Subject: Remote-controlled tracked carrier for our hire fleet

We hire out plant to landscapers and builders. Their crews still barrow slabs and soil through side gates and across finished lawns. We want a battery-driven tracked carrier with a drop-side load bed, steered by radio by someone walking near it. We would take about 100 a year.

It must carry 300 kg, restart fully loaded on a 15 degree slope and turn on the spot. Speed should be a walking pace, between 2.5 and 4 km/h. It has to pass a 1 m gateway and stand on a 1,700 mm trailer deck, and we would like it to weigh 250 kg empty. Loaded, it should press on the lawn with no more than 35 kPa and keep 70 mm clear under the belly. The bed needs 1,200 x 700 mm inside and sides at least 200 mm high, with its floor no more than 550 mm up. Three sides must open fully without coming off, because loose panels never come back.

Hirers are rough. They will hit kerbs, leave it in the rain, hose it down and work it at 35 degrees. It needs a stop button at each end, within reach whether the sides are up or down. It must also stop and hold if the radio drops out at up to 50 m. A dead machine must be towable.

Our depots have 48 V, 15 A lithium chargers. One charge should give an hour and a half of loaded driving on the level. One mechanic must be able to open the machine for service without a hoist.

The builder is a sheet-metal and welding shop with its own machining. At this volume there will be no moulds or dies made for it, and all welding is by hand.

**Design reasoning**

## What 300 kg on a 15 degree bank asks for

At the 250 kg asked for, the laden carrier would weigh 550 kg. The pieces as drawn add up to 287 kg, so I size for 587 kg, or 5,760 N.

- **Climb:** I allow 12% of the weight for soft ground and belt flexing. On 15 degrees the pull is 5,760 x (0.259 + 0.12 x 0.966) = 2,160 N. With a 229 mm sprocket pitch circle that is 124 N m a side.
- **Spot turn:** about 165 N m a side laden, an estimate. The track slips at about 230 N m, or 2,000 N of pull.
- **Lawn:** two tracks 130 mm wide, on the ground over 766 mm, give 5,760 / (2 x 0.130 x 0.766) = 29 kPa.
- **Kerb:** half the laden weight, 2,880 N, may stand on one wheel station.

## Layout: a closed hull under a bolted bed

A 500 mm wide steel hull holds battery, motors and electronics. The tracks run outside it, and the bed spans both. The sprockets are at the rear and the idlers are raised at the front.

| Choice | Taken | Rejected, and why |
|---|---|---|
| Road wheels | Four sprung arms a side | Fixed axles: a 20 mm stone can put 2,880 N on one wheel pair. A middle arm adds only 20 mm x 30 N/mm = 600 N |
| Reduction | 40:1 helical-hypoid, about 85% efficient from rest | Worm box, about 50% from rest: 7.4 N m x 40 x 0.5 = 148 N m, short of the spot turn |
| Access | Bed tips back on a rear pivot | Lift-off bed: about 61 kg, so two people or a hoist |
| Bed sides | Hinged through 180 degrees | Lift-out panels: they get lost |

## Arms for kerbs and skid turns

Each arm carries a pair of 108 mm wheels, one either side of the track's horns. A coil-over damper stands above each pair. The middle springs give 25 N/mm and the rear ones 51, because the load shifts rearward on a climb. At the wheels the trailing arms total about 2 x (30 + 30 + 61) = 242 N/mm. The stiff front arms hold the nose up, so 300 kg lowers the hull by about 12 mm at the last wheels and 14 mm at the rear drain valve.

A skid turn pushes the wheels sideways. At 0.6 grip and an estimated 1,050 N on a rear station, 630 N acts 198 mm below the pivot. The two 6006 bearings have centres 47.5 mm apart, so each takes about 630 x 198 / 47.5 = 2,600 N from it, against a static rating of 8,300 N. The three low stubs pass through a 60 x 20 mm box spine, which takes this load in torsion. The first and last damper posts stand on 5 mm doublers that spread a knock into the side plate.

## Keeping the track on

The front arm also tensions the track. Its 162 N/mm spring is fitted at 1,620 N, which gives about 1,500 N in the belt, and it yields to a stone. An M16 screw moves the idler 15 mm back or 35 mm forward, and the axle's inner bolt then clamps it. In reverse at the limit of grip, the 2,000 N pull runs round the idler, so its axle sees up to 4,000 N.

## Drive, from motor to sprocket

| | Needed a side | Available |
|---|---|---|
| 15 degree climb | 124 N m | 4.14 x 40 x 0.85 = 141 N m from rest; rated at 145 once moving |
| Spot turn, laden | 165 N m | 250 N m peak |
| Gearbox | 250 N m peak | 200 N m continuous, 400 peak |
| Holding on 15 degrees | 85 N m | brake, 8 x 40 = 320 N m |

At 75 rpm and 0.72 m a turn, speed is 3.2 km/h.

A 6205 bearing outside the hull locates the shaft, which slides on its key in the gearbox so that neither is preloaded. Pull plus belt tension is 2,000 + 2 x 1,000 = 4,000 N at the sprocket. The bearing takes 4,000 x 148 / 103.5 = 5,700 N. At the 23.9 mm circlip groove, bending of 123 MPa and torsion of 93 MPa combine to about 200 MPa before the groove's notch effect, well below the yield of quenched and tempered 42CrMo4. The bending reverses each turn, so fatigue at that notch must still be worked out before release. The sprocket hub's skirt laps the bearing housing, to keep mud off the seal.

## Stopping, towing and leads

The brakes are spring-applied. Their coils and the contactor's coil are fed through both stop buttons in series, so a press works without software. If the radio signal is lost, the stop board stops the drives and shuts the brakes. The front button is on a mast ahead of the headboard, where no wall drops. The rear one is at 210 mm, below the dropped tailgate's edge at 252 mm. There is an aerial at each end.

Two T-handles release the brakes for towing, and the nose plate has a 40 mm tow hole. A switch on each release lever breaks the same feed, so nobody can drive with a brake held off.

Power runs from the 48 V, 40 Ah pack through a 125 A fuse, isolator and contactor to the controller, in 16 mm² cable. Long leads are clipped to a bar over the motor bay, and no electrical lead crosses a moving joint. Air enters at the front, passes the pack, then the drives, and leaves by a rear fan. An estimated 750 W of loss, with 70 m³/h of air (23 W/K) and the walls (12 W/K), gives a 21 K rise.

## A bed for hire

The floor is 1.5 mm S355 on five cross members. All 300 kg at the middle of one gives 2,943 x 0.506 / 4 = 372 N m, or about 200 MPa against a yield of 355. The walls are 25 mm tube frames with 1.2 mm skins, and when dropped they rest on rubber buffers. Two 4 mm sills fork over the hull with 3 mm a side, shimmed at four M10 bolts.

The lying bed needs about 61 x 9.81 x 0.53 = 317 N m to lift. Two 1,000 N gas springs push with an estimated 1,280 N each when compressed. They give 2 x 1,280 x 0.078 = 200 N m, which leaves about 94 N at the headboard.

## Pieces and processes at 100 a year

| Family | Material | Process | What it asks of the shape |
|---|---|---|---|
| Hull tub, rims, bulkhead | S235 | laser; brake for the tub | one sheet, four bends |
| Side plates, arm plates, sills, floor | S355 | laser | flat blanks |
| Spine, cross tubes and members | S355 tube | saw; jig-drilled holes in the spine | straight lengths |
| Damper posts, bed rails, wall frames | S235 tube | saw; jig-drilled holes | square or mitred ends |
| Wall skins | DC01, 1.2 mm | laser | flat, stitch welded |
| Arm hubs, wheel bosses | S355 | turn; bore after welding | seats true despite weld pull |
| Wheels, rollers, idlers, caps | 6061-T6 | turn, anodise | round, few chuckings |
| Wheel and roller axles | C45 | turn, grind | both seats in one setting |
| Drive shafts, idler axles | 42CrMo4 | turn, grind; keyways milled and seal track hardened on the drive shaft | seats against shoulders |
| Sprocket plates | wear steel, 450 HB | laser, preheat, weld | flat toothed disc |
| Lid, equipment deck | 5052-H32 | laser | flat |

Tracks, motors, gearboxes, dampers, gas springs, bearings, hinges, latches and electrics are bought, except the stop board, which is made to our own layout.

## Assembly and service

1. Weld and coat the hull, arms and bed.
2. Fit arms, dampers, rollers and idlers.
3. Lower in the gearmotors, then fit shafts and sprockets from outside.
4. Lever on the tracks with the idlers drawn back, then tension and clamp.
5. Fit the deck, controls, leads and pack, then the lid.
6. Pivot the bed on, pin its gas springs, lower, shim and bolt it.

For service, four bolts free the bed. It tips through 90 degrees and is bolted upright.

## Check against the request

| Target | Verdict |
|---|---|
| 300 kg; restart on 15 degrees; spot turn | Met by calculation |
| 2.5 to 4 km/h | Met, 3.2 |
| 1 m gateway | Met, 892 mm over the latches |
| 1,700 mm trailer deck | Met, 1,533 mm from front aerial to tailgate latches |
| 250 kg empty | **Missed, about 287 kg** |
| 35 kPa | Met on average, 29 kPa; a rear station carries about 1,050 N against a mean of 720, so peaks under the wheels are to be worked out and tested |
| 70 mm clearance, laden | Met on the level, about 80 mm under the drain valves |
| Bed 1,200 x 700 mm, sides 200 mm | Met, 1,342 x 787 mm and 220 mm |
| Floor up to 550 mm | Met, 480 mm |
| Three sides open, none loose | Met, but a side wall opens only after the tailgate latch beside it |
| Stop at each end, sides up or down | **Missed at the rear**: the button is low and set in under the bed |
| Stop and hold on radio loss; 50 m range | Stop provided; range to be tested. The transmitter isn't in the model yet and must be chosen |
| Towable when dead | Brake releases and tow hole provided; pull to be tested |
| 48 V, 15 A charger | Current met, 15 A through a 20 A fuse; the buyer must confirm that the chargers' voltage suits an iron phosphate pack and that their plug fits the socket |
| 1.5 hours laden | About 2 hours estimated, from 1,920 Wh and 5,760 x 0.12 x 0.9 = 620 W at the tracks before losses; to be tested |
| Kerbs, rain, hosing, 35 degrees | **Missed for hosing**: the IP54 louvres stop splashes, not jets, and need jet-proof guards or baffles. Open: arms and posts to be worked out at 2,880 N; 35 + 21 = 56 °C inside to be checked against the units' limits. Then to be tested |
| One mechanic, no hoist | Met by calculation, about 94 N |
| No moulds or dies; hand welding | Met: made pieces are cut, bent, machined or wound, and MIG welded |

These weak spots stay open:

- The hull alone is about 82 kg, the heaviest group in a carrier that misses its mass.
- A laden spot turn exceeds the motors' continuous rating, so long spells of turning will heat them. The longest spell must be worked out.
- The reversing track slackens at the limit of grip. An estimated 6 mm against 16 mm horns must be proved.
- The washer at the idler axle's inner end bears on a ring only 2 mm wide round a 28 mm bore, so its bolt torque must be worked out from the washer's bending and pressure, then tested.
- A sharp load between cross members can dent the floor; thicker sheet or closer members must be weighed against the mass.
- The lid has 20 screws, which keeps water out but slows access; the depots must say whether that suits them.

## A rear stop out of reach, and 37 kg too many

Someone whom the carrier backs into would have to stoop and reach under the tailgate to stop it. The rear button must go up onto a fixed post at a rear corner, clear of both walls' swing and within the 1 m gateway; how its lead passes the tipping bed has to be worked out.

A question to the buyer: will 287 kg do, or must 37 kg come out, which would take lighter sheet in hull and bed and new strength sums?

Neither change is in the model that follows, nor are jet-proof louvres. The rear button and the louvres hold up its release, and so does the mass until the buyer has answered.

design.py (build123d, millimetres) builds the pieces and their assembly, and ends with product, the parts list, where each made piece names the folder of its shop programs. Its other words: bodies: what moves as one, the first standing still; joins: how the copies of a body hold; joints: a tree, each at 0 in the pose drawn; stops: copies that meet at the end of a range; loops: pins that close a linkage; couples: gears, screws, belts and cables; rolls: how it runs on the floor; springs: their two ends; cables: drawn only; order: each copy with the way it comes from, and how far; show: about six seconds of the product at work; along: threaded on before the wire is fixed; carries: the load of its use; yearly: how many are made in a year; spec: the ratings, loads, sizes and flows of such a product; drives: what moves each axis; tools: tool points with their payload. Part 1 of 5:

FILE: design.py
"""Remote-controlled tracked carrier: a drop-side bed on a sprung chassis with two rubber tracks. The idlers lead, toward -x."""

import math

from build123d import *


# Sizes named _Y are measured outward from the middle plane; points are (x, z).
SIDES = (-1, 1)

# Fits and holes
RUN_FIT = 0.04  # comes off a shaft that runs or slips in its bore
PRESS_FIT = 0.09  # goes on a cap's spigot, which is knurled
SEAT_FIT = 0.01  # comes off the bore of a standing outer ring and the seat of a standing inner ring (g6), and goes on a turning shaft's seat
TURNING_RING_FIT = 0.03  # comes off a light-alloy bore whose outer ring turns under load, P7
KEY_FIT = 0.03  # comes off the width of a keyway in a shaft, P9
CUT_PLAY = 0.4  # goes on a cut hole that takes a turned spigot
LEAD_IN = 0.8
ROOT_R = 1  # at a shaft's shoulder, within the corner of its bearing
TAP_DRILL = {3: 2.5, 4: 3.3, 5: 4.2, 6: 5, 8: 6.8, 10: 8.5, 16: 14}
CLEAR = {3: 3.2, 4: 4.5, 5: 5.5, 6: 6.6, 8: 9, 10: 11, 16: 16.5}
END_THREAD = {5: (11, 15), 6: (14, 19), 10: (22, 29)}  # depth of thread and of drill in a shaft's end
END_WASHER_D, PIVOT_WASHER_D, END_WASHER_T = 32, 38, 5
ROLLER_WASHER_D, ROLLER_WASHER_T = 17, 3  # DIN 6340 for M6: it bridges a roller's bore

# Track, 130 x 60 x 48
TRACK_Y, TRACK_W, TRACK_LINKS = 330, 130, 48
BELT_T = 12
TREAD_H, TREAD_W, TREAD_SWEEP = 16, 18, 20
TREAD_KINKS = (14, 44)  # from the track's middle
CORE_L, HORN_TIP = 22, 8
HORN_H, HORN_IN, HORN_OUT = 16, 12, 24
WINDOW_L, WINDOW_W = 36, 22

# Wheels, as pairs either side of the track's horns; heights are measured from the track's middle
PAIR_IN, PAIR_OUT = 28, 55
DISH_DEEP, RIM_CHAMFER = 7, 2
WHEEL_D, WHEEL_DISH = 108, 88
WHEEL_CAP, WHEEL_CAP_SEAT = 66, 56
WHEEL_Z = TREAD_H + BELT_T + WHEEL_D / 2
ROLLERS = ((-322, 330), (153, 330))
ROLLER_D, ROLLER_DISH = 76, 60
ROLLER_CAP, ROLLER_CAP_SEAT = 44, 36
HUB_FACE = 38  # floor of a wheel's counterbore
CAP_GRIP, CAP_SKIN, CAP_PRY = 5, 3, 1  # a cap's spigot, its wall, and the chamfer under its rim for a screwdriver
CAP_EYE, CAP_EYE_DEEP = 0.7, 0.8  # the sunk middle of a wheel's or idler's cap, as a share of its diameter
WHEEL_BOSS_D, ROLLER_BOSS_D = 54, 34  # the track's horns pass 11 and 5 from them
BOSS_HALF, BOSS_LIP, BEARING_OUT = 27, 3, 21
WHEEL_COLLAR, ROLLER_COLLAR = 26, 19  # bear on inner rings only
BEARINGS = {6902: (15, 28, 7), 6004: (20, 42, 12), 6205: (25, 52, 15), 6006: (30, 55, 13)}  # ISO 15: bore, outside, width; all have two rubber seals
CIRCLIPS = {  # DIN 472: thickness, groove, its width, back, lug
    28: (1.2, 29.4, 1.3, 2.9, 4.8),
    42: (1.75, 44.5, 1.85, 4.1, 5.9),
    52: (2, 55, 2.15, 4.7, 6.7),
    55: (2, 58, 2.15, 5, 6.8),
}
SHAFT_CLIP = (1.2, 23.9, 1.3, 3, 4.4)  # DIN 471 for 25, the same sizes

# Swing arms: how far the axle trails its pivot, the damper's foot from the axle, and the damper's lean
FRONT_PIVOT = (-531, 251)
FRONT_REACH, FRONT_EYE, FRONT_LEAN = 46, (1, 74), 22
ELBOW, ELBOW_R = (-28, -59), 20  # from the front pivot
ELBOW_BOLT, ELBOW_SPACER = (-18, -58), 18
CHEEK_TOP_R, CHEEK_FOOT_R = 29, 20
CHEEK_HOLLOW, CHEEK_HOLLOW_R = (-9, 32), 14  # from the damper's foot; it clears the spring
PIVOT_X, PIVOT_Z, PIVOT_PITCH = -298, 198, 234
ARM_REACH, ARM_EYE, ARM_LEAN = 111, (5, 57), 5.5
ARM_W, ARM_T = 28, 20
LUG_T, LUG_R = 6, 12
LUG_FOOT_R, LUG_TAIL, LUG_TAIL_R = 16, 52, 9
PIVOT_HUB_D, PIVOT_HUB_BACK, PIVOT_HUB_OUT = 70, -21, 22
PIVOT_CAP_T = 4
PIVOT_HUB_IN, PIVOT_NECK_D, PIVOT_CAP_SEAT = -53, 64, 58
PIVOT_BEARINGS, PIVOT_SPACER_D = (-50, -2.5), 36  # inner faces: they stand far apart, for the side load of a skid turn
STUB_D, STUB_GAP = 38, 1  # the hub's lip runs this close round the stub
STUB_SPIGOT, STUB_PROUD = 30, 4

# Dampers, from the lower eye, and the posts that carry them and the rollers
DAMPER_L, EYE_W = 135, 19
DAMPER_BUMP, FRONT_BUMP, DAMPER_DROOP = 36, 14, 6
COIL_SPRINGS = {  # outside, wire, active coils, free length
    "Middle spring": (38, 5, 7, 105),  # 25 N/mm
    "End spring": (41, 6, 6, 100),  # 51 N/mm: the last arm also bears the load's shift on a climb
    "Front spring": (43, 8, 6, 103),  # 162 N/mm, fitted at 1620 N: through the front arm it keeps the track taut, and gives for a stone
}
SPRING_FOOT, SPRING_HEAD = 20, 113
SEAT_D, SEAT_SPIGOT, COLLAR_T = 42, 26, 7
COLLAR_THREAD, COLLAR_PITCH, COLLAR_TRAVEL = 25, 1.5, 3
PIN_D, PIN_HOLE = 10, 10.3
PIN_HEAD, PIN_HEAD_T, PIN_TAIL = 15, 3, 4
PIN_SPARE = 3  # for the tolerance, the weld pull and the paint of a clevis
E_CLIPS = {8: (16, 1, 1.05, 6.6), 6: (12, 0.7, 0.75, 5.3)}  # DIN 6799, by its groove: outside, thickness, groove's width, mouth
PIN_GROOVE = 8
POST, POST_WALL, POST_CORNER = 40, 3, 4
DOUBLER, DOUBLER_WINDOW = (60, 90, 10), (26, 26, 6)  # under the first and last post
POST_OFFSET, NOSE_R = 49, 11  # from a damper's upper eye
ROLLER_POST = (-8, -65)  # from the roller's axle
ROLLER_BOLT, ROLLER_BOLT_PITCH = 8, 20
POST_PLATE_T, BRACKET_T = 10, 8
BRACKET_CORNERS = ((-36, -85, 4), (22, -85, 4), (16, -22, 10), (0, 0, 14), (-30, -32, 10))  # from the roller's axle, with their radii

# Idler and its guide
IDLER = (-643, 242)
IDLER_D, IDLER_DISH = 128, 104
IDLER_CAP, IDLER_CAP_OUT = 72, 64
IDLER_WAIST, IDLER_CAP_SEAT, IDLER_THROAT = 90, 62, 44
IDLER_BEARINGS, IDLER_COLLAR = (-49, 20), 32  # inner faces, from the track's middle, and what bears on the inner rings
IDLER_AXLE_D, IDLER_SHANK, IDLER_STEP = 42, 28, 1.5
COVER_L, COVER_W, COVER_T = 136, 48, 5
IDLER_BACK, IDLER_FORWARD = 15, 35
GUIDE_W, GUIDE_H, GUIDE_WALL = 60, 80, 4
GUIDE_FRONT, GUIDE_Z, GUIDE_SLOT = -724, 250, 33
EAR_W, EAR_H, EAR_T, EAR_THREAD = 40, 24, 8, 8
BLOCK_L, BLOCK_W, BLOCK_H, BLOCK_R = 70, 46, 68, 5  # clear of the least bore and the seam of EN 10219 tube
BLOCK_AXLE, BLOCK_THREAD = 10, 24  # the axle lies ahead of the block's middle; length of its thread
TENSION_Z, TENSION_THREAD, TENSION_PITCH = 268, 16, 2
THRUST_T, THIN_NUT_H = 3, 8
DISC_SPRING, DISC_SQUEEZE = (31.5, 16.3, 1.75, 2.45), 0.35  # DIN 2093 A: outside, inside, thickness, free height; it presses with 2.7 kN

# Sprocket; heights along its shaft are measured outward from the hull's side
SPROCKET = (460, 186)
TEETH, TOOTH_PHASE, SPROCKET_T = 12, 20, 15
PITCH_D, TIP_D, ROOT_D = 229.2, 244, 196
GULLET_ROOT, GULLET_MOUTH, GULLET_R = 18, 56, 8
SPOKES, SPOKE_R, SPOKE_WINDOW = 6, 66, (22, 28)
RING_D, RING_WALL, RING_H = 177.8, 5, 8
HUB_SHOULDER, HUB_D = 86, 62
HUB_STEP, HUB_OUT = 98, 124
HUB_IN, HUB_FLOOR, HUB_SEAT, HUB_CAP_SEAT = 55, 116, 70, 50
HOUSING_NOSE, SKIRT_LAP, MAZE_GAP = 58, 6, 1  # the hub's skirt laps the housing's nose, and keeps mud off the seal

# Drive
SHAFT_D = 25
SEAL_D, SEAL_OD, SEAL_W = 30, 47, 7  # DIN 3760
KEY_W, KEY_H, KEY_L = 8, 7, 50  # DIN 6885
KEY_DEEP, KEYWAY_DEEP = 4, 3.3  # in shaft and hub
HOUSING_D, HOUSING_FLANGE, JOINT_T = 70, 120, 0.5
HOUSING_IN, HOUSING_T, HOUSING_SHOULDER, HOUSING_OUT = -10, 12, 43, 54
BONDED_SEALS = {5: (5.7, 9, 1), 8: (8.7, 14, 1)}  # under the heads of screws that pass the hull's wall
ADAPTER_T, ADAPTER_RECESS = 10, 4
RATIO, GEAR_CENTRES = 40, 63  # helical-hypoid gearbox 063
GEAR_SPIGOT, GEAR_PCD, GEAR_TAPPED = 80, 95, 16  # its side face
GEAR_FACE, GEAR_HUB, GEAR_INPUT = 53, 56, 95  # from its middle
MOTOR_FRAME, MOTOR_SPIGOT, MOTOR_BOLTS, MOTOR_SHAFT = 110, 95, 92, 19  # frame 110
MOTOR_L, BRAKE_L, ENCODER_L = 180, 43, 24
RELEASE_Z, RELEASE_ARM, RELEASE_SWING = -36, 125, 10  # a brake's hand lever: its pivot from the motor's back, its length, and degrees

# Hull
HULL_Y = 250
HULL_FLOOR, HULL_TOP = 106, 436
HULL_FRONT, HULL_REAR = -572, 580
SIDE_T, TUB_T, BEND_R = 5, 2.5, 4
HULL_IN = HULL_Y - SIDE_T
TUB_LINE = ((HULL_FRONT, HULL_TOP), (HULL_FRONT, 195), (-522, HULL_FLOOR), (545, HULL_FLOOR), (HULL_REAR, 150), (HULL_REAR, HULL_TOP))
SIDE_LAP, SIDE_CORNER = 5, 8  # a side plate stands proud of the tub, for its fillet weld
HORN_FRONT, HORN_LOW, HORN_HIGH, HORN_GUSSET = -712, 198, 302, 25
TOW_HOLE, TOW_X = 40, -25
NOSE_WINDOW, NOSE_WINDOW_PITCH = (80, 100, 20), 200
SPINE_H, SPINE_W, SPINE_FRONT, SPINE_END = 60, 20, -333, 385
RIM_W, RIM_T, LID_T, LID_INSET, LID_CORNER = 30, 3, 2.5, 2, 5
LID_THREAD, LID_SCREWS, LID_END_PITCH = 6, 8, 154  # size, number along a side, and pitch of the two at each end
LID_BOSS_D, LID_BOSS_HEAD, LID_BOSS_L = 12, 14, 23
GASKET_T, GASKET_SHUT = 3, 2
BULKHEAD_X, BULKHEAD_TOP, BULKHEAD_DRAIN = 60, 405, 12
BULKHEAD_WINDOW, BULKHEAD_WINDOW_PITCH = (180, 180, 30), 224
GROMMET_D, GROMMET_Y, GROMMET_Z = 25, 60, 365

# Controls in the rear wall: they lie below the edge of the dropped tailgate, at 252
PANEL_Z, PANEL_GASKET, PANEL_GASKET_SHUT = 210, 1.2, 1
STOP_Y, STOP_HOLE = 0, 22.5
ISOLATOR_Y, ISOLATOR_HOLE, ISOLATOR_PITCH = -92, 52, 76
CHARGE_Y, CHARGE_HOLE, CHARGE_PITCH = 100, 25, 42
AERIAL_Y, AERIAL_Z = 195, 170

# The mast ahead of the headboard, where no wall drops, with the main stop button and the front aerial
MAST_X, MAST_Y, MAST_FOOT, MAST_TOP = -735, 215, 396, 650
MAST_DEEP, MAST_W, MAST_STOP_Z = 60, 40, 615
SIDE_CLIPS_X, SIDE_LANES = (-360, -150), 14  # its two leads run along the side plate, this far apart

# Cooling air comes in at the front wall, passes the pack and then the drives, and leaves by a fan in the rear wall
AIR_Z, AIR_HOLE = 340, 116
FAN, FAN_T, FAN_FLANGE, FAN_PITCH, FAN_HUB = 120, 38, 5, 105, 54
LOUVRE, LOUVRE_H, LOUVRE_FOOT, LOUVRE_PITCH = 136, 16, 3, 10
DRAINS_X, DRAIN_D = (-490, 470), 16

# Battery and equipment deck
PACK_X, PACK_L, PACK_W, PACK_H = -155, 400, 260, 190
MAT_T, MAT_INSET = 4, 7
TRAY_LIP, TRAY_NOTCH, TRAY_WINDOW = 28, 5, (320, 180, 20)
CLAMP, CLAMP_PITCH, CLAMP_END = 20, 250, 15
ROD_Y, ROD_L, ROD_GRIP = 160, 220, 12
DECK_FRONT, DECK_REAR, DECK_Y, DECK_T = 85, 545, 108, 6
BELLY_BOSS_D, BELLY_BOSS_H, BELLY_THREAD = 16, 20, 8
DECK_BOSSES = [(x, side * y) for x, y in ((199, 98), (533, 70)) for side in SIDES]
ROD_BOSSES = [(PACK_X + end * CLAMP_PITCH / 2, side * ROD_Y) for end in SIDES for side in SIDES]
DECK_UNITS = {  # middle, and screw holes from it
    "Controller": ((428, 0), [(x, y) for x in (-80, 80) for y in (-71, 71)]),
    "Contactor": ((255, -72), [(-35, 0), (35, 0)]),
    "Fuse": ((137, -78), [(-43, 0), (43, 0)]),
    "Control fuse": ((195, -45), [(-23, 0), (23, 0)]),
    "Charge fuse": ((125, 9), [(-23, 0), (23, 0)]),
    "Converter": ((140, 60), [(-43, 0), (43, 0)]),
    "Precharge resistor": ((255, -18), [(-31, 0), (31, 0)]),
    "Receiver": ((140, -20), [(-31, 0), (31, 0)]),
}

# The bar across the motor bay to which the long leads are clipped
CABLE_BAR_X, CABLE_BAR_L, CABLE_BAR_W, CABLE_BAR_T, CLIP_THREAD = 322, 304, 25, 6, 5
PILLAR_D, PILLAR_L, PILLAR_Y, PILLAR_THREAD = 16, 208, 30, 6
CLIP_W, CLIP_T, CLIP_LINER, CLIP_WIDE = 12, 0.8, 1.5, 14.4  # P-clips: the steel band, and the rubber round it
CLIP_WALL, CLIP_LEGS = CLIP_T + CLIP_LINER, 2 * CLIP_T + 0.2
CLIP_SCREW = {5: 11.5, 6: 11.5, 8: 12.5}  # from the lead's middle, by its diameter
CLIP_LINING = {5: (3.62, 272), 6: (4, 275), 8: (4.7, 281)}  # the rubber's straight run, and its angle round the loop
LANES = {  # place across the bar, diameter, and the side of the clip's screw
    "left encoder": (-145, 6, 1), "isolator in": (-104, 8, -1), "isolator out": (-80, 8, 1), "fan": (-42, 5, -1), "stop": (-5.5, 5, -1), "front stop": (5.5, 5, 1),
    "aerial": (58, 5, -1), "charge plus": (94.5, 5, -1), "charge minus": (105.5, 5, 1), "right encoder": (145, 6, -1),
}

# Stop board
BOARD_AT, BOARD_RISE = (262, 50), 10
BOARD_L, BOARD_W, BOARD_R, BOARD_T = 100, 80, 3, 1.6
BOARD_EDGE = 5
BOARD_HOLES = [(x * (BOARD_L / 2 - BOARD_EDGE), y * (BOARD_W / 2 - BOARD_EDGE)) for x in SIDES for y in SIDES]
BOARD_PLUGS = {
    "supply": (-30, 31), "stop": (-10, 31), "right brake": (10, 31), "left brake": (30, 31),
    "receiver": (-28, -32), "controller": (-6, -32), "contactor": (30, -32),
}

# Bed and its frame
BED_L, BED_W = 1400, 840
FLOOR_Z, BED_TOP = 480, 700
TUBE, WALL_GAP = 25, 3
TUBE_WALL, FRAME_WALL = 1.5, 2  # in the walls and under the floor
SKIN_T, FLOOR_T = 1.2, 1.5
FRAME_Y, FRAME_REAR, FLOOR_REAR, TAIL_BAR_Y = 411, 666, 671, 330
LOOP_X, LOOP_ROD, LOOP_R, LOOP_LEG = 346, 8, 14, 16
CROSS_W = 40
CROSS_X = (-600, -LOOP_X, 0, LOOP_X, FRAME_REAR - CROSS_W / 2)
SILL_T, SILL_LOW, SILL_END_H, SILL_RAMP, SILL_CORNER = 4, 398, 20, 80, 6
SILL_BOLTS = ((-420, 415), (300, 415))
SILL_GAP, SHIM_D = 3, 36  # between sill and hull; a shim fills it at each bolt
BED_PIVOT, BED_TILT, TILT_LOCK = (552, 350), 90, 60  # unbolted, the bed tips back to bare the lid; a bolt at that radius locks it upright
SLEEVE_D, SLEEVE_PLAY = 22, 1.5  # of that pivot
REST_X, REST_L, REST_H, REST_T = -470, 30, 12, 12
SILL_TAIL = ((490, SILL_LOW), (520, 300), (577, 238), (625, 298), (625, 380))

# The two gas springs that lift the bed
STRUT_FOOT, STRUT_HEAD, STRUT_Y = (328, 384), (533, 426), 275  # their pins on hull and sill
STRUT_L, STRUT_STROKE, STRUT_TUBE, STRUT_TUBE_L, STRUT_ROD = 304, 100, 22, 153, 10
STRUT_EYE, STRUT_EYE_T, STRUT_NECK = 16, 10, 24
STRUT_PIN, STRUT_GROOVE, STRUT_SHOULDER, STRUT_SPIGOT, STRUT_PLAY = 8, 6, 18, 12, 0.5

# Headboard and walls
HEAD_TUBE, HEAD_RIB_W, HEAD_RIB_Y = 30, 40, 335
HEAD_HOLE, HEAD_HOLES_Y, HEAD_RIB_HOLE_PITCH = 7, (20, 315, 360), 70
RIB_OFFSET, EYE_OFFSET = 230, 605  # from a wall's middle
LASH_W, LASH_H, LASH_T, LASH_HOLE = 35, 40, 3, 10
RAIL_FOOT, RAIL_RISE, RAIL_FLAT = -577, 86, 400
RAIL_UP, RAIL_DOWN = 37, 8  # degrees
GUARD_TIP = 6  # the feather of the rail's scarf is cut back by this

# Skirts, buffers, hinges and latches
SKIRT_T, SKIRT_CORNER = 3, 6
SKIRT_LOW, SKIRT_TOP, SKIRT_SCREW_Z = 415, 468, 462
TAIL_SKIRT_LOW = 428  # it clears the rear controls when the bed is tipped
TUBE_BOSS_D, TUBE_THREAD = 10, 5  # welded through a tube, for the screws of skirts and latches
SKIRTS = {  # ends, screws, buffers
    "Front skirt": ((-641, -435), (-502, -450), (-588,)),
    "Middle skirt": ((-272, 258), (-258, 244), ()),
    "Rear skirt": ((412, 648), (428, 482), (604,)),
    "Tail skirt": ((-320, 320), (-285, -215, 0, 215, 285), (-250, 250)),
}
BUFFER_L, BUFFER_W, BUFFER_T = 50, 24, 12
BUFFER_Z, BUFFER_PITCH, BUFFER_PLATE = 444, 22, 2
HINGE_D, HINGE_L, HINGE_LONG, HINGE_SHORT = 14, 152, 100, 42
HINGE_X, HINGE_PITCH, HINGE_OUT = 5, 510, 3
GATE_HINGE_Y = 200
LATCH_Z, LATCH_HANDLE, LATCH_SCREW = 660, 145, (-8, 17)
LATCH_OPEN = 45  # degrees
LEVER_IN, LEVER_T, NOSE_H = 7, 6, 12  # a latch's flat, from the wall's face
KEEPER, KEEPER_T, KEEPER_OFFSET = 26, 6, 39
NOSE_DROP, HOOK_H, KEEPER_FLARE = 14, 8, 3  # the nose is cranked down, so that its hook bears below the pivot
LATCH_LAP = 33  # from the pivot: the latch's plate laps the keeper's post, and stops the shut wall

# Worked out from the sizes above
FRAME_LOW = FLOOR_Z - FLOOR_T - TUBE
HEAD_BACK = -BED_L / 2 + SKIN_T + HEAD_TUBE
WALL_FRONT, WALL_LOW = HEAD_BACK + WALL_GAP, FLOOR_Z + WALL_GAP
WALL_L, WALL_H, WALL_MID = BED_L / 2 - WALL_FRONT, BED_TOP - WALL_LOW, (BED_L / 2 + WALL_FRONT) / 2
GATE_L = BED_W - 2 * (SKIN_T + TUBE + WALL_GAP)
HEAD_H = BED_TOP - FRAME_LOW
HINGE_Z = WALL_LOW - HINGE_D / 2
RIM_L = HULL_REAR - HULL_FRONT - 2 * TUB_T
LID_L, LID_W = HULL_REAR - HULL_FRONT, 2 * (HULL_Y - LID_INSET)
HULL_MID = (HULL_FRONT + HULL_REAR) / 2
RIM_HOLES = [(RIM_L - RIM_W) * (k / (LID_SCREWS - 1) - 0.5) for k in range(LID_SCREWS)]
LID_HOLES = [(x, side * (HULL_IN - RIM_W / 2)) for side in SIDES for x in RIM_HOLES] + [(x, side * LID_END_PITCH / 2) for x in (RIM_HOLES[0], RIM_HOLES[-1]) for side in SIDES]
INSIDE_Z = HULL_FLOOR + TUB_T
GEARBOX_Y = HULL_IN - ADAPTER_T - GEAR_FACE
SHAFT_IN = GEARBOX_Y - GEAR_HUB - HULL_Y + 1
KEYS_AT = (GEARBOX_Y - HULL_Y, (HUB_IN + HUB_FLOOR) / 2 - 1)
GUIDE_Y = HULL_IN - GUIDE_W / 2
BLOCK_Y = HULL_IN - GUIDE_WALL - BLOCK_W / 2
SILL_Y = HULL_Y + SILL_GAP
SLOT_MID, SLOT_L = IDLER[0] + (IDLER_BACK - IDLER_FORWARD) / 2, IDLER_BACK + IDLER_FORWARD + IDLER_SHANK
DECK_Z = INSIDE_Z + BELLY_BOSS_H + DECK_T
CABLE_BAR_Z = DECK_Z + PILLAR_L + CABLE_BAR_T
CHEEK_Y = TRACK_Y + ARM_T / 2
ROLLER_BOLTS = [(side * ROLLER_BOLT_PITCH / 2, 0) for side in SIDES]
FAN_HOLES = [(x * FAN_PITCH / 2, y * FAN_PITCH / 2) for x in SIDES for y in SIDES]
RELEASE_HIGH = SPROCKET[1] + GEAR_CENTRES + RELEASE_ARM
RELEASE_PULL = round(RELEASE_ARM * math.sin(math.radians(RELEASE_SWING)))
BULKHEAD_GROMMETS = (-GROMMET_Y, 0, GROMMET_Y, MAST_Y)
RAIL_FRONT_L = RAIL_RISE / math.sin(math.radians(RAIL_UP))
RAIL_REAR_L = RAIL_RISE / math.sin(math.radians(RAIL_DOWN))


def polar(radius, degrees):
    return (radius * math.cos(math.radians(degrees)), radius * math.sin(math.radians(degrees)))


def plus(a, b):
    return tuple(u + v for u, v in zip(a, b))


def tilted(at):
    """Where a point of the bed lies when it is tipped back."""
    turned = Vector(at[0] - BED_PIVOT[0], at[1] - BED_PIVOT[1]).rotate(Axis.Z, -BED_TILT)
    return plus(BED_PIVOT, (round(turned.X, 3), round(turned.Y, 3)))


def station(pivot, reach, eye, lean):
    """The four points of one sprung wheel: the arm's pivot, the axle, and the damper's two eyes."""
    axle = (pivot[0] + reach, WHEEL_Z)
    foot = plus(axle, eye)
    return pivot, axle, foot, plus(foot, polar(DAMPER_L, 90 - lean))


STATIONS = [station(FRONT_PIVOT, FRONT_REACH, FRONT_EYE, FRONT_LEAN)] + [station((PIVOT_X + k * PIVOT_PITCH, PIVOT_Z), ARM_REACH, ARM_EYE, ARM_LEAN) for k in range(3)]
END_STATIONS = (0, len(STATIONS) - 1)
LOCK_HOLE = plus(BED_PIVOT, (0, -TILT_LOCK))
HULL_NUTS = (*SILL_BOLTS, BED_PIVOT, tilted(LOCK_HOLE))
GEAR_BOLTS = [polar(GEAR_PCD / 2, 45 + 90 * k) for k in range(4)]
# The track's pitch line goes round these, anticlockwise: x, z, radius.
TRACK_PATH = [(*SPROCKET, PITCH_D / 2), *[(*at, (ROLLER_D + BELT_T) / 2) for at in ROLLERS[::-1]], (*IDLER, (IDLER_D + BELT_T) / 2), *[(*STATIONS[k][1], (WHEEL_D + BELT_T) / 2) for k in (0, -1)]]


# ---------------------------------------------------------------- features that many pieces share


def rod(d, low, high, at=(0, 0), mode=Mode.ADD):
    """A round length along z."""
    with Locations((*at, (low + high) / 2)):
        Cylinder(d / 2, abs(high - low), mode=mode)


def bore(d, low, high, at=(0, 0)):
    rod(d, low, high, at, Mode.SUBTRACT)


def slab(xs, ys, zs, mode=Mode.ADD):
    """A block between two x, two y and two z."""
    with Locations(tuple((a + b) / 2 for a, b in (xs, ys, zs))):
        Box(*(abs(b - a) for a, b in (xs, ys, zs)), mode=mode)


def holes(d, points):
    """Round holes in the sketch."""
    with Locations(*points):
        Circle(d / 2, mode=Mode.SUBTRACT)


def rims_of(piece, rims):
    """The circular edges on the z axis that are named by (diameter, height)."""
    circles = piece.edges().filter_by(GeomType.CIRCLE)
    return [e for e in circles for d, z in rims if abs(2 * e.radius - d) < 0.005 and (e.arc_center - Vector(0, 0, z)).length < 0.005]


def lead_in(piece, *rims, size=LEAD_IN):
    chamfer(rims_of(piece, rims), size)


def end_thread(size, z, way):
    """A blind tapped hole in the shaft's end at z, which looks along way."""
    thread, drilled = END_THREAD[size]
    radius = TAP_DRILL[size] / 2
    with Locations(Location((0, 0, z), (0 if way < 0 else 180, 0, 0))):
        Cylinder(size / 2, thread, align=(Align.CENTER, Align.CENTER, Align.MIN), mode=Mode.SUBTRACT)
        Cylinder(radius, drilled, align=(Align.CENTER, Align.CENTER, Align.MIN), mode=Mode.SUBTRACT)
        with Locations((0, 0, drilled)):
            Cone(radius, 0, radius / math.tan(math.radians(70)), align=(Align.CENTER, Align.CENTER, Align.MIN), mode=Mode.SUBTRACT)


def tube_radius(wall):
    return max(2 * wall, 3)


def tube(w, h, wall, start, end, mitres=(0, 0)):
    """Rectangular tube along x, w along y. A mitre leans its end by that angle toward +x at +y."""
    with BuildSketch(Plane.YZ.offset(start - 2 * w)) as section:
        RectangleRounded(w, h, tube_radius(wall))
        RectangleRounded(w - 2 * wall, h - 2 * wall, tube_radius(wall) - wall, mode=Mode.SUBTRACT)
    extrude(section.sketch, amount=end - start + 4 * w)
    split(bisect_by=Plane((start, 0, 0), z_dir=polar(1, -mitres[0])), keep=Keep.TOP)
    split(bisect_by=Plane((end, 0, 0), z_dir=polar(1, -mitres[1])), keep=Keep.BOTTOM)


def wrap(circles):
    """A taut line round circles (x, y, radius), anticlockwise; a negative radius is a hollow. For each: the angle at which it arrives, and how far it turns."""
    leaves = [math.degrees(math.atan2(b[1] - a[1], b[0] - a[0]) - math.acos((a[2] - b[2]) / math.dist(a[:2], b[:2]))) for a, b in zip(circles, circles[1:] + circles[:1])]
    return [(come, (go - come) % 360 - 360 * (c[2] < 0)) for c, come, go in zip(circles, leaves[-1:] + leaves[:-1], leaves)]


def wrapped(circles, grow=0):
    """The face inside that line."""
    arcs = [[plus(c[:2], polar(c[2] + grow, come + part * turn)) for part in (0, 0.5, 1)] for c, (come, turn) in zip(circles, wrap(circles))]
    edges = [e for arc, then in zip(arcs, arcs[1:] + arcs[:1]) for e in (Edge.make_three_point_arc(*arc), Edge.make_line(arc[2], then[0]))]
    return Face(Wire(edges))


def bent_section(line, thick, plane):
    """The section of a bent sheet whose outer face runs through these corners, turning left."""
    with BuildSketch(plane) as section:
        with BuildLine() as outline:
            outer = FilletPolyline(*line, radius=BEND_R + thick)
            offset(outer, amount=thick, side=Side.LEFT)
        make_face()
    return section.sketch


# ---------------------------------------------------------------- hull


def make_hull_tub():
    """Front wall, belly and rear wall in one sheet; the rear wall is the control panel."""
    with BuildPart() as tub:
        extrude(bent_section(TUB_LINE, TUB_T, Plane.XZ), amount=HULL_IN, both=True)
        for x, openings in ((HULL_FRONT, front_holes()), (HULL_REAR - TUB_T, rear_holes())):
            with BuildSketch(Plane.YZ.offset(x)):
                for y, z, d in openings:
                    with Locations((y, z)):
                        Circle(d / 2)
            extrude(amount=TUB_T, mode=Mode.SUBTRACT)
        for x in DRAINS_X:
            bore(DRAIN_D, HULL_FLOOR, INSIDE_Z, (x, 0))
    return tub.part


AIR_HOLES = [(0, AIR_Z, AIR_HOLE), *[(y, AIR_Z + z, CLEAR[4]) for y, z in FAN_HOLES]]
PANEL_SCREWS = [y + side * pitch / 2 for y, pitch in ((ISOLATOR_Y, ISOLATOR_PITCH), (CHARGE_Y, CHARGE_PITCH)) for side in SIDES]


def front_holes():
    """y, z and size of each hole in the front wall"""
    return [*AIR_HOLES, (MAST_Y, MAST_FOOT, GROMMET_D)]


def rear_holes():
    """y, z and size of each hole in the rear wall"""
    controls = [(STOP_Y, STOP_HOLE), (ISOLATOR_Y, ISOLATOR_HOLE), (CHARGE_Y, CHARGE_HOLE), *[(y, CLEAR[5]) for y in PANEL_SCREWS]]
    return [*AIR_HOLES, *[(y, PANEL_Z, d) for y, d in controls], (AERIAL_Y, AERIAL_Z, CLEAR[10]), *[(side * GEARBOX_Y, RELEASE_HIGH, CLEAR[10]) for side in SIDES]]


def make_side_plate():
    front, rear, low = HULL_FRONT - SIDE_LAP, HULL_REAR + SIDE_LAP, HULL_FLOOR - SIDE_LAP
    with BuildPart() as plate:
        with BuildSketch() as outline:
            Polygon((front, HULL_TOP), (front, HORN_HIGH + HORN_GUSSET), (front - HORN_GUSSET, HORN_HIGH), (HORN_FRONT, HORN_HIGH), (HORN_FRONT, HORN_LOW), (front, TUB_LINE[1][1] - 1),
                    (TUB_LINE[2][0] - 3, low), (TUB_LINE[3][0] + 3, low), (rear, TUB_LINE[4][1] - 2), (rear, HULL_TOP), align=None)
            fillet(outline.vertices().filter_by(lambda v: v.Y < HULL_TOP - 1), SIDE_CORNER)
            holes(STUB_SPIGOT + CUT_PLAY, [pivot for pivot, *_ in STATIONS])
            holes(HOUSING_D + CUT_PLAY, [SPROCKET])
            holes(CLEAR[8], [plus(SPROCKET, at) for at in GEAR_BOLTS])
            holes(CLEAR[10], HULL_NUTS)
            holes(STRUT_SPIGOT + CUT_PLAY, [STRUT_FOOT])
            with Locations((SLOT_MID, IDLER[1])):
                SlotOverall(SLOT_L + 4, GUIDE_SLOT + 2, mode=Mode.SUBTRACT)
        extrude(amount=SIDE_T)
    return plate.part


def make_spine():
    """A box beam along the side plate: the three low stubs pass through it, and it takes their side load in torsion."""
    with BuildPart() as spine:
        tube(SPINE_H, SPINE_W, FRAME_WALL, SPINE_FRONT, SPINE_END)
        for pivot, *_ in STATIONS[1:]:
            bore(STUB_D, -SPINE_W, SPINE_W, (pivot[0], 0))
    return spine.part


def make_cross_tube():
    """From side to side, one behind the front arms' stubs and one behind their dampers' posts"""
    with BuildPart() as tie:
        tube(POST, POST, FRAME_WALL, -HULL_IN, HULL_IN)
    return tie.part


def make_mast_arm():
    with BuildPart() as arm:
        tube(MAST_DEEP, MAST_W, TUBE_WALL, 0, HULL_FRONT - MAST_X, (45, 0))
    return arm.part


MAST_HOLES = ((0, CLEAR[10]), (MAST_STOP_Z - MAST_FOOT, STOP_HOLE))  # the aerial's nut is reached along the arm


def make_mast():
    """Up along x from the arm's middle; +y is its front"""
    with BuildPart() as mast:
        tube(MAST_DEEP, MAST_W, TUBE_WALL, 0, MAST_TOP - MAST_FOOT, (-45, 0))
        with BuildSketch(Plane.XZ):
            for x, d in MAST_HOLES:
                with Locations((x, 0)):
                    Circle(d / 2)
        extrude(amount=-MAST_DEEP, mode=Mode.SUBTRACT)
    return mast.part


def make_bulkhead():
    with BuildPart() as bulkhead:
        with BuildSketch() as outline:
            with Locations((0, INSIDE_Z)):
                Rectangle(2 * HULL_IN, BULKHEAD_TOP - INSIDE_Z, align=(Align.CENTER, Align.MIN))
            chamfer(outline.vertices().group_by(Axis.Y)[0], BULKHEAD_DRAIN)  # clears the belly's seams, and drains
            holes(GROMMET_D, [(y, GROMMET_Z) for y in BULKHEAD_GROMMETS])
            with Locations((0, (INSIDE_Z + GROMMET_Z) / 2)):
                with GridLocations(BULKHEAD_WINDOW_PITCH, 0, 2, 1):
                    RectangleRounded(*BULKHEAD_WINDOW, mode=Mode.SUBTRACT)
        extrude(amount=TUB_T)
    return bulkhead.part


def make_long_rim():
    with BuildPart() as rim:
        with BuildSketch():
            Rectangle(RIM_L, RIM_W)
            holes(LID_BOSS_D + CUT_PLAY, [(x, 0) for x in RIM_HOLES])
        extrude(amount=RIM_T)
    return rim.part


def make_short_rim():
    with BuildPart() as rim:
        with BuildSketch():
            Rectangle(RIM_W, 2 * (HULL_IN - RIM_W))
            holes(LID_BOSS_D + CUT_PLAY, [(0, side * LID_END_PITCH / 2) for side in SIDES])
        extrude(amount=RIM_T)
    return rim.part


def make_lid_boss():
    """Its thread is blind, so no water follows the screw; its head stands in the gasket, and stops the lid at a third of squeeze"""
    with BuildPart() as stud:
        rod(LID_BOSS_HEAD, 0, GASKET_SHUT)
        rod(LID_BOSS_D, GASKET_SHUT - LID_BOSS_L, 0)
        lead_in(stud, (LID_BOSS_D, GASKET_SHUT - LID_BOSS_L))
        end_thread(LID_THREAD, GASKET_SHUT, 1)
    return stud.part


def make_lid():
    with BuildPart() as lid:
        with BuildSketch():
            RectangleRounded(LID_L, LID_W, LID_CORNER)
            holes(CLEAR[LID_THREAD], LID_HOLES)
        extrude(amount=LID_T)
    return lid.part


def make_lid_gasket():
    with BuildPart() as gasket:
        with BuildSketch():
            RectangleRounded(LID_L, LID_W, LID_CORNER)
            RectangleRounded(RIM_L - 2 * RIM_W, 2 * (HULL_IN - RIM_W), LID_CORNER, mode=Mode.SUBTRACT)
            holes(LID_BOSS_HEAD + CUT_PLAY, LID_HOLES)
        extrude(amount=GASKET_T)
    return gasket.part


def make_nose_plate():
    """Braces the two idler guides, and takes a tow hook"""
    with BuildPart() as plate:
        with BuildSketch():
            Rectangle(HULL_FRONT - HORN_FRONT, 2 * HULL_IN)
            holes(TOW_HOLE, [(TOW_X, 0)])
            with GridLocations(0, NOSE_WINDOW_PITCH, 1, 2):
                RectangleRounded(*NOSE_WINDOW, mode=Mode.SUBTRACT)
        extrude(amount=SIDE_T)
    return plate.part


def make_sill_rest():
    """The sill lies on one when the bed is down, and meets another when it is tipped back"""
    with BuildPart() as rest:
        with BuildSketch():
            RectangleRounded(REST_L, REST_H, 2)
        extrude(amount=REST_T)
    return rest.part


def strut_pin(face):
    """Welded to a plate whose outside, z = 0, lies at y = face; it takes a gas spring's eye and an E-clip."""
    seat = STRUT_Y - STRUT_EYE_T / 2 - face
    groove, slot = seat + STRUT_EYE_T + STRUT_PLAY, E_CLIPS[STRUT_GROOVE][2]
    with BuildPart() as pin:
        rod(STRUT_SPIGOT, -SILL_T, 0)
        rod(STRUT_SHOULDER, 0, seat)
        rod(STRUT_PIN - RUN_FIT, seat, groove)
        rod(STRUT_GROOVE, groove, groove + slot)
        rod(STRUT_PIN - RUN_FIT, groove + slot, groove + PIN_TAIL)
        lead_in(pin, (STRUT_SPIGOT, -SILL_T), (STRUT_SHOULDER, seat), (STRUT_PIN - RUN_FIT, groove + PIN_TAIL))
    return pin.part


def make_hull_pin():
    return strut_pin(HULL_Y)


def make_sill_pin():
    return strut_pin(SILL_Y + SILL_T)


PIVOT_CLIP = PIVOT_BEARINGS[1] + BEARINGS[6006][2]


def make_pivot_stub():
    """z = 0 is the track's middle, as on the arms' hubs and on the wheels with their bosses and axles."""
    wall, shoulder, end, seat = HULL_Y - TRACK_Y, PIVOT_BEARINGS[0], PIVOT_CLIP - 0.5, BEARINGS[6006][0] - SEAT_FIT
    with BuildPart() as stub:
        rod(STUB_SPIGOT, wall - SIDE_T - STUB_PROUD, wall)
        rod(STUB_D - CUT_PLAY, wall, shoulder)
        rod(seat, shoulder, end)
        fillet(rims_of(stub, [(seat, shoulder)]), ROOT_R)
        lead_in(stub, (STUB_SPIGOT, wall - SIDE_T - STUB_PROUD), (STUB_D - CUT_PLAY, shoulder), (seat, end))
        end_thread(10, end, 1)
    return stub.part


def make_middle_post():
    with BuildPart() as post:
        tube(POST, POST, POST_WALL, 0, CHEEK_Y - HULL_Y)
    return post.part


def make_end_post():
    with BuildPart() as post:
        tube(POST, POST, POST_WALL, SIDE_T, CHEEK_Y - HULL_Y)
    return post.part


def make_post_doubler():
    """Welded round its edge and in its window, it spreads a kerb's knock from a damper's post into the side plate"""
    with BuildPart() as doubler:
        with BuildSketch():
            RectangleRounded(*DOUBLER)
            RectangleRounded(*DOUBLER_WINDOW, mode=Mode.SUBTRACT)
        extrude(amount=SIDE_T)
    return doubler.part


def make_roller_post():
    with BuildPart() as post:
        tube(POST, POST, POST_WALL, 0, CHEEK_Y + LUG_T - POST_PLATE_T - HULL_Y)
    return post.part


def make_post_cheek():
    """Closes a damper post, and reaches out to the damper's eye at the origin."""
    with BuildPart() as cheek:
        with BuildSketch() as outline:
            with Locations((-POST_OFFSET, 0)):
                RectangleRounded(POST + 4, POST + 2, POST_CORNER)
            SlotCenterPoint((-POST_OFFSET / 2, 0), (0, 0), 2 * NOSE_R)
            holes(PIN_HOLE, [(0, 0)])
        extrude(amount=LUG_T)
    return cheek.part


def make_post_lug():
    with BuildPart() as lug:
        with BuildSketch():
            Circle(NOSE_R)
            Rectangle(POST_OFFSET - POST / 2, 2 * NOSE_R, align=(Align.MAX, Align.CENTER))
            holes(PIN_HOLE, [(0, 0)])
        extrude(amount=LUG_T)
    return lug.part


def make_post_plate():
    with BuildPart() as plate:
        with BuildSketch():
            RectangleRounded(POST + 6, POST + 4, POST_CORNER)
            holes(ROLLER_BOLT, ROLLER_BOLTS)
        extrude(amount=POST_PLATE_T)
    return plate.part


# ---------------------------------------------------------------- suspension and wheels


def make_pivot_hub():
    floor = PIVOT_HUB_OUT - CAP_GRIP - 1
    with BuildPart() as hub:
        rod(PIVOT_HUB_D, PIVOT_HUB_BACK, PIVOT_HUB_OUT)
        rod(PIVOT_NECK_D, PIVOT_HUB_IN, PIVOT_HUB_BACK)
        bore(STUB_D + 2 * STUB_GAP, PIVOT_HUB_IN, PIVOT_HUB_OUT)
        bearing_seat(6006, PIVOT_BEARINGS[0], PIVOT_CLIP, floor)
        bore(PIVOT_CAP_SEAT, floor, PIVOT_HUB_OUT)
        lead_in(hub, (PIVOT_NECK_D, PIVOT_HUB_IN), (PIVOT_HUB_D, PIVOT_HUB_BACK), (PIVOT_HUB_D, PIVOT_HUB_OUT), (PIVOT_CAP_SEAT, PIVOT_HUB_OUT), (seat_bore(6006), floor))
    return hub.part


def make_pivot_spacer():
    return sleeve(PIVOT_SPACER_D, BEARINGS[6006][0] + 0.5, PIVOT_BEARINGS[1] - PIVOT_BEARINGS[0] - BEARINGS[6006][2])


def seat_bore(bearing, fit=SEAT_FIT):
    return round(BEARINGS[bearing][1] - fit, 2)


def bearing_seat(bearing, lip, clip, mouth, fit=SEAT_FIT):
    """A bore from the lip's face to the mouth, with the groove of a DIN 472 circlip at clip."""
    _, groove, slot, *_ = CIRCLIPS[BEARINGS[bearing][1]]
    bore(seat_bore(bearing, fit), lip, mouth)
    bore(groove, clip, clip + math.copysign(slot, mouth - lip))


def boss(d, bearing):
    with BuildPart() as housing:
        rod(d, -BOSS_HALF, BOSS_HALF)
        bore(BEARINGS[bearing][1] - 2 * BOSS_LIP, -BOSS_HALF, BOSS_HALF)
        bearing_seat(bearing, -BEARING_OUT, BEARING_OUT, BOSS_HALF)
        lead_in(housing, (d, -BOSS_HALF), (d, BOSS_HALF), (seat_bore(bearing), BOSS_HALF))
    return housing.part


def make_wheel_boss():
    return boss(WHEEL_BOSS_D, 6004)


def make_roller_boss():
    return boss(ROLLER_BOSS_D, 6902)


def make_arm_bar():
    """Along x from the pivot, its ends hollowed to hub and boss."""
    length = math.hypot(ARM_REACH, PIVOT_Z - WHEEL_Z)
    with BuildPart() as bar:
        with BuildSketch():
            Rectangle(length, ARM_W, align=(Align.MIN, Align.CENTER))
            holes(PIVOT_HUB_D, [(0, 0)])
            holes(WHEEL_BOSS_D, [(length, 0)])
        extrude(amount=ARM_T)
    return bar.part


def make_arm_lug():
    """About the axle: it lies on the arm, stands on the boss and takes the damper's foot."""
    along = math.degrees(math.atan2(PIVOT_Z - WHEEL_Z, -ARM_REACH))
    with BuildPart() as lug:
        with BuildSketch():
            add(wrapped([(0, 0, LUG_FOOT_R), (*ARM_EYE, LUG_R), (*polar(LUG_TAIL, along), LUG_TAIL_R)]))
            holes(WHEEL_BOSS_D, [(0, 0)])
            holes(PIN_HOLE, [ARM_EYE])
        extrude(amount=LUG_T)
    return lug.part


def make_front_cheek():
    """One of the two cranked plates of a front arm, about its pivot."""
    axle = (FRONT_REACH, WHEEL_Z - FRONT_PIVOT[1])
    eye = plus(axle, FRONT_EYE)
    with BuildPart() as cheek:
        with BuildSketch():
            add(wrapped([(0, 0, CHEEK_TOP_R), (*ELBOW, ELBOW_R), (*axle, CHEEK_FOOT_R), (*eye, LUG_R), (*plus(eye, CHEEK_HOLLOW), -CHEEK_HOLLOW_R)]))
            holes(PIVOT_HUB_D, [(0, 0)])
            holes(WHEEL_BOSS_D, [axle])
            holes(PIN_HOLE, [eye])
            holes(CLEAR[8], [ELBOW_BOLT])
        extrude(amount=LUG_T)
    return cheek.part


def sleeve(d, inside, length):
    with BuildPart() as ring:
        rod(d, 0, length)
        bore(inside, 0, length)
        lead_in(ring, (d, 0), (d, length), size=0.3)
    return ring.part


def flat_ring(d, inside, thick):
    with BuildPart() as washer:
        rod(d, 0, thick)
        bore(inside, 0, thick)
    return washer.part


def make_end_washer():
    """Stiff enough to clamp a wheel or bearing across its bore"""
    return flat_ring(END_WASHER_D, PIN_HOLE, END_WASHER_T)


def make_pivot_washer():
    return flat_ring(PIVOT_WASHER_D, PIN_HOLE, END_WASHER_T)


def make_elbow_spacer():
    return sleeve(ELBOW_SPACER, CLEAR[8], ARM_T)


def live_axle(bearing, collar, screw):
    d, _, wide = BEARINGS[bearing]
    end = HUB_FACE - 0.5
    with BuildPart() as axle:
        rod(d - RUN_FIT, -end, end)
        rod(d + SEAT_FIT, -BEARING_OUT, BEARING_OUT)
        rod(collar, wide - BEARING_OUT, BEARING_OUT - wide)
        lead_in(axle, (d - RUN_FIT, -end), (d - RUN_FIT, end))
        for way in SIDES:
            end_thread(screw, way * end, way)
    return axle.part


def make_wheel_axle():
    return live_axle(6004, WHEEL_COLLAR, 10)


def make_roller_axle():
    return live_axle(6902, ROLLER_COLLAR, 6)


def disc(d, dish, cap_seat, collar, bearing):
    """One wheel of a pair; its nose clamps the bearing's inner ring."""
    hole, floor = BEARINGS[bearing][0], PAIR_OUT - DISH_DEEP
    with BuildPart() as wheel:
        rod(d, PAIR_IN, PAIR_OUT)
        rod(collar, BEARING_OUT, PAIR_IN)
        bore(dish, floor, PAIR_OUT)
        bore(cap_seat, HUB_FACE, floor)
        bore(hole, BEARING_OUT, HUB_FACE)
        lead_in(wheel, (d, PAIR_IN), (d, PAIR_OUT), (dish, PAIR_OUT), size=RIM_CHAMFER)
        lead_in(wheel, (cap_seat, floor), (hole, BEARING_OUT), size=0.5)
    return wheel.part


def make_road_wheel():
    return disc(WHEEL_D, WHEEL_DISH, WHEEL_CAP_SEAT, WHEEL_COLLAR, 6004)


def make_carrier_roller():
    return disc(ROLLER_D, ROLLER_DISH, ROLLER_CAP_SEAT, ROLLER_COLLAR, 6902)


def cap(d, seat, high, eye=False):
    """A hollow cap, pressed in until its shoulder at z = 0 seats."""
    with BuildPart() as cover:
        rod(d, 0, high)
        rod(seat + PRESS_FIT, -CAP_GRIP, 0)
        bore(seat - 2 * CAP_SKIN, -CAP_GRIP, high - CAP_SKIN)
        if eye:
            bore(round(CAP_EYE * d), high - CAP_EYE_DEEP, high)
        lead_in(cover, (d, high), size=1.5)
        lead_in(cover, (d, 0), size=CAP_PRY)
        lead_in(cover, (seat + PRESS_FIT, -CAP_GRIP))
    return cover.part


def make_wheel_cap():
    return cap(WHEEL_CAP, WHEEL_CAP_SEAT, DISH_DEEP + 1, eye=True)


def make_roller_cap():
    return cap(ROLLER_CAP, ROLLER_CAP_SEAT, DISH_DEEP + 1)


def make_pivot_cap():
    return cap(PIVOT_HUB_D, PIVOT_CAP_SEAT, PIVOT_CAP_T)


def make_idler_cap():
    return cap(IDLER_CAP, IDLER_CAP_SEAT, IDLER_CAP_OUT - PAIR_OUT + DISH_DEEP, eye=True)


def make_sprocket_cap():
    return cap(HUB_D, HUB_CAP_SEAT, DISH_DEEP)


def make_roller_bracket():
    """About the roller's axle; the boss is welded into its hollow."""
    with BuildPart() as bracket:
        with BuildSketch():
            add(wrapped(BRACKET_CORNERS))
            holes(ROLLER_BOSS_D, [(0, 0)])
            holes(CLEAR[ROLLER_BOLT], [plus(ROLLER_POST, at) for at in ROLLER_BOLTS])
        extrude(amount=BRACKET_T)
    return bracket.part


def coil_spring(name):
    """Silicon-chromium wire, shot peened, with closed and ground ends."""
    outside, wire, *_ = COIL_SPRINGS[name]
    with BuildPart() as spring:
        rod(outside, 0, SPRING_HEAD - SPRING_FOOT)
        bore(outside - 2 * wire, 0, SPRING_HEAD - SPRING_FOOT)
    return spring.part


def make_middle_spring():
    return coil_spring("Middle spring")


def make_end_spring():
    return coil_spring("End spring")


def make_front_spring():
    return coil_spring("Front spring")


def make_spring_collar():
    """Knurled, with a thread M25 x 1.5: it sets the preload."""
    with BuildPart() as collar:
        rod(SEAT_D, 0, COLLAR_T)
        bore(COLLAR_THREAD, 0, COLLAR_T)
        lead_in(collar, (SEAT_D, 0), (SEAT_D, COLLAR_T))
    return collar.part


CLEVIS_W = ARM_T + 2 * LUG_T
CLIP_Z, CLIP_SLOT = -CLEVIS_W - PIN_SPARE, E_CLIPS[PIN_GROOVE][2]

def make_damper_pin():
    with BuildPart() as pin:
        rod(PIN_HEAD, 0, PIN_HEAD_T)
        rod(PIN_D - RUN_FIT, CLIP_Z, 0)
        rod(PIN_GROOVE, CLIP_Z - CLIP_SLOT, CLIP_Z)
        rod(PIN_D - RUN_FIT, CLIP_Z - PIN_TAIL, CLIP_Z - CLIP_SLOT)
        lead_in(pin, (PIN_HEAD, PIN_HEAD_T), (PIN_D - RUN_FIT, CLIP_Z - PIN_TAIL))
    return pin.part


# ---------------------------------------------------------------- idler


def make_idler():
    floor, clip = PAIR_OUT - DISH_DEEP, IDLER_BEARINGS[1] + BEARINGS[6205][2]
    with BuildPart() as idler:
        rod(IDLER_WAIST, -PAIR_IN, PAIR_IN)
        for side in SIDES:
            rod(IDLER_D, side * PAIR_IN, side * PAIR_OUT)
        bore(IDLER_DISH, floor, PAIR_OUT)
        bore(IDLER_CAP_SEAT, floor - CAP_GRIP - 1, floor)
        bore(IDLER_THROAT, -PAIR_OUT, 0)
        bearing_seat(6205, IDLER_BEARINGS[0], clip, floor, TURNING_RING_FIT)
        lead_in(idler, (IDLER_D, -PAIR_OUT), (IDLER_D, PAIR_OUT), (IDLER_DISH, PAIR_OUT), size=RIM_CHAMFER)
        lead_in(idler, (IDLER_CAP_SEAT, floor), (seat_bore(6205, TURNING_RING_FIT), floor - CAP_GRIP - 1))
    return idler.part


IDLER_SHOULDER = HULL_Y + COVER_T - TRACK_Y


def make_idler_axle():
    """Its inner bolt clamps the side plate and the guide's wall between its shoulder and the block; the shoulder also shuts the idler's throat"""
    d, _, wide = BEARINGS[6205]
    start, end = BLOCK_Y - BLOCK_W / 2 - TRACK_Y + 2, IDLER_BEARINGS[1] + wide - 0.5
    shank, seat = IDLER_SHANK - RUN_FIT, d - SEAT_FIT
    with BuildPart() as axle:
        rod(shank, start, IDLER_SHOULDER)
        rod(IDLER_AXLE_D, IDLER_SHOULDER, IDLER_BEARINGS[0] - IDLER_STEP)
        rod(IDLER_COLLAR, IDLER_SHOULDER, IDLER_BEARINGS[0])
        rod(seat, IDLER_BEARINGS[0], end)
        fillet(rims_of(axle, [(shank, IDLER_SHOULDER), (seat, IDLER_BEARINGS[0])]), ROOT_R)
        lead_in(axle, (shank, start), (seat, end))
        end_thread(10, start, -1)
        end_thread(10, end, 1)
    return axle.part


def make_slot_cover():
    """Goes with the axle: it bridges the slot under the shoulder, and keeps the track's mud out of the guide"""
    with BuildPart() as cover:
        with BuildSketch():
            SlotOverall(COVER_L, COVER_W)
            holes(IDLER_SHANK + 2 * ROOT_R, [(0, 0)])
        extrude(amount=COVER_T)
    return cover.part


def make_idler_spacer():
    return sleeve(IDLER_COLLAR, SHAFT_D + 0.5, IDLER_BEARINGS[1] - IDLER_BEARINGS[0] - BEARINGS[6205][2])


def make_idler_guide():
    """About its own middle line, at the machine's x; the slot's ends stop the axle"""
    with BuildPart() as guide:
        tube(GUIDE_H, GUIDE_W, GUIDE_WALL, GUIDE_FRONT, HULL_FRONT)
        with BuildSketch():
            with Locations((SLOT_MID, IDLER[1] - GUIDE_Z)):
                SlotOverall(SLOT_L, GUIDE_SLOT)
        extrude(amount=GUIDE_W, both=True, mode=Mode.SUBTRACT)
    return guide.part


def make_guide_ear():
    with BuildPart() as ear:
        with BuildSketch() as outline:
            Rectangle(EAR_W, EAR_H)
            fillet(outline.vertices().group_by(Axis.Y)[-1], EAR_H / 3)
            holes(EAR_THREAD, [(0, 0)])
        extrude(amount=EAR_T)
    return ear.part


def make_guide_cap():
    with BuildPart() as plate:
        with BuildSketch():
            RectangleRounded(GUIDE_W, GUIDE_H + 2 * EAR_H, EAR_H / 2)
            holes(CLEAR[TENSION_THREAD], [(BLOCK_Y - GUIDE_Y, TENSION_Z - GUIDE_Z)])
            holes(CLEAR[EAR_THREAD], [(0, side * (GUIDE_H + EAR_H) / 2) for side in SIDES])
        extrude(amount=EAR_T)
    return plate.part


def make_idler_block():
    """Slides along its z on the guide's outer wall alone, above and below the slot; the tension screw runs through it above the axle"""
    with BuildPart() as block:
        with BuildSketch():
            RectangleRounded(BLOCK_W, BLOCK_H, BLOCK_R)
            holes(TENSION_THREAD, [(0, TENSION_Z - GUIDE_Z)])
        extrude(amount=BLOCK_L / 2, both=True)
        bore(CLEAR[TENSION_THREAD], -BLOCK_L / 2, BLOCK_L / 2 - BLOCK_THREAD, (0, TENSION_Z - GUIDE_Z))
        with Locations(Location((0, IDLER[1] - GUIDE_Z, BLOCK_AXLE), (0, 90, 0))):
            Cylinder(IDLER_SHANK / 2, BLOCK_W, mode=Mode.SUBTRACT)
    return block.part


# ---------------------------------------------------------------- drive


def make_sprocket_plate():
    root, past = ROOT_D / 2, TIP_D / 2 + 4
    with BuildPart() as plate:
        with BuildSketch() as outline:
            Circle(TIP_D / 2)
            with BuildSketch(mode=Mode.PRIVATE) as gullet:
                Polygon((root, -GULLET_ROOT / 2), (past, -GULLET_MOUTH / 2), (past, GULLET_MOUTH / 2), (root, GULLET_ROOT / 2), align=None)
                fillet(gullet.vertices().group_by(Axis.X)[0], GULLET_R)
            with PolarLocations(0, TEETH, start_angle=180 / TEETH):
                add(gullet.sketch, mode=Mode.SUBTRACT)
            with PolarLocations(SPOKE_R, SPOKES, start_angle=45):
                RectangleRounded(*SPOKE_WINDOW, 4, mode=Mode.SUBTRACT)
            holes(HUB_SEAT + CUT_PLAY, [(0, 0)])
        extrude(amount=SPROCKET_T)
    return plate.part


def make_sprocket_ring():
    """Runs inside the track's outer horns."""
    with BuildPart() as ring:
        rod(RING_D, 0, RING_H)
        bore(RING_D - 2 * RING_WALL, 0, RING_H)
    return ring.part


PLATE_OUT, HUB_SKIRT = TRACK_Y - HULL_Y + SPROCKET_T / 2, HUB_IN - SKIRT_LAP


def make_sprocket_hub():
    with BuildPart() as hub:
        rod(HUB_SEAT, HUB_SKIRT, PLATE_OUT)
        rod(HUB_SHOULDER, PLATE_OUT, HUB_STEP)
        rod(HUB_D, HUB_STEP, HUB_OUT)
        bore(HOUSING_NOSE + 2 * MAZE_GAP, HUB_SKIRT, HUB_IN)
        bore(SHAFT_D, HUB_IN, HUB_OUT)
        bore(HUB_CAP_SEAT, HUB_FLOOR, HUB_OUT)
        lead_in(hub, (HUB_SHOULDER, HUB_STEP), size=3)
        lead_in(hub, (HUB_SEAT, HUB_SKIRT), (HUB_D, HUB_OUT), (SHAFT_D, HUB_IN), (HUB_CAP_SEAT, HUB_OUT), size=0.5)
        slab((0, SHAFT_D / 2 + KEYWAY_DEEP), (-KEY_W / 2, KEY_W / 2), (HUB_IN, HUB_FLOOR), Mode.SUBTRACT)  # DIN 6885 keyway
    return hub.part
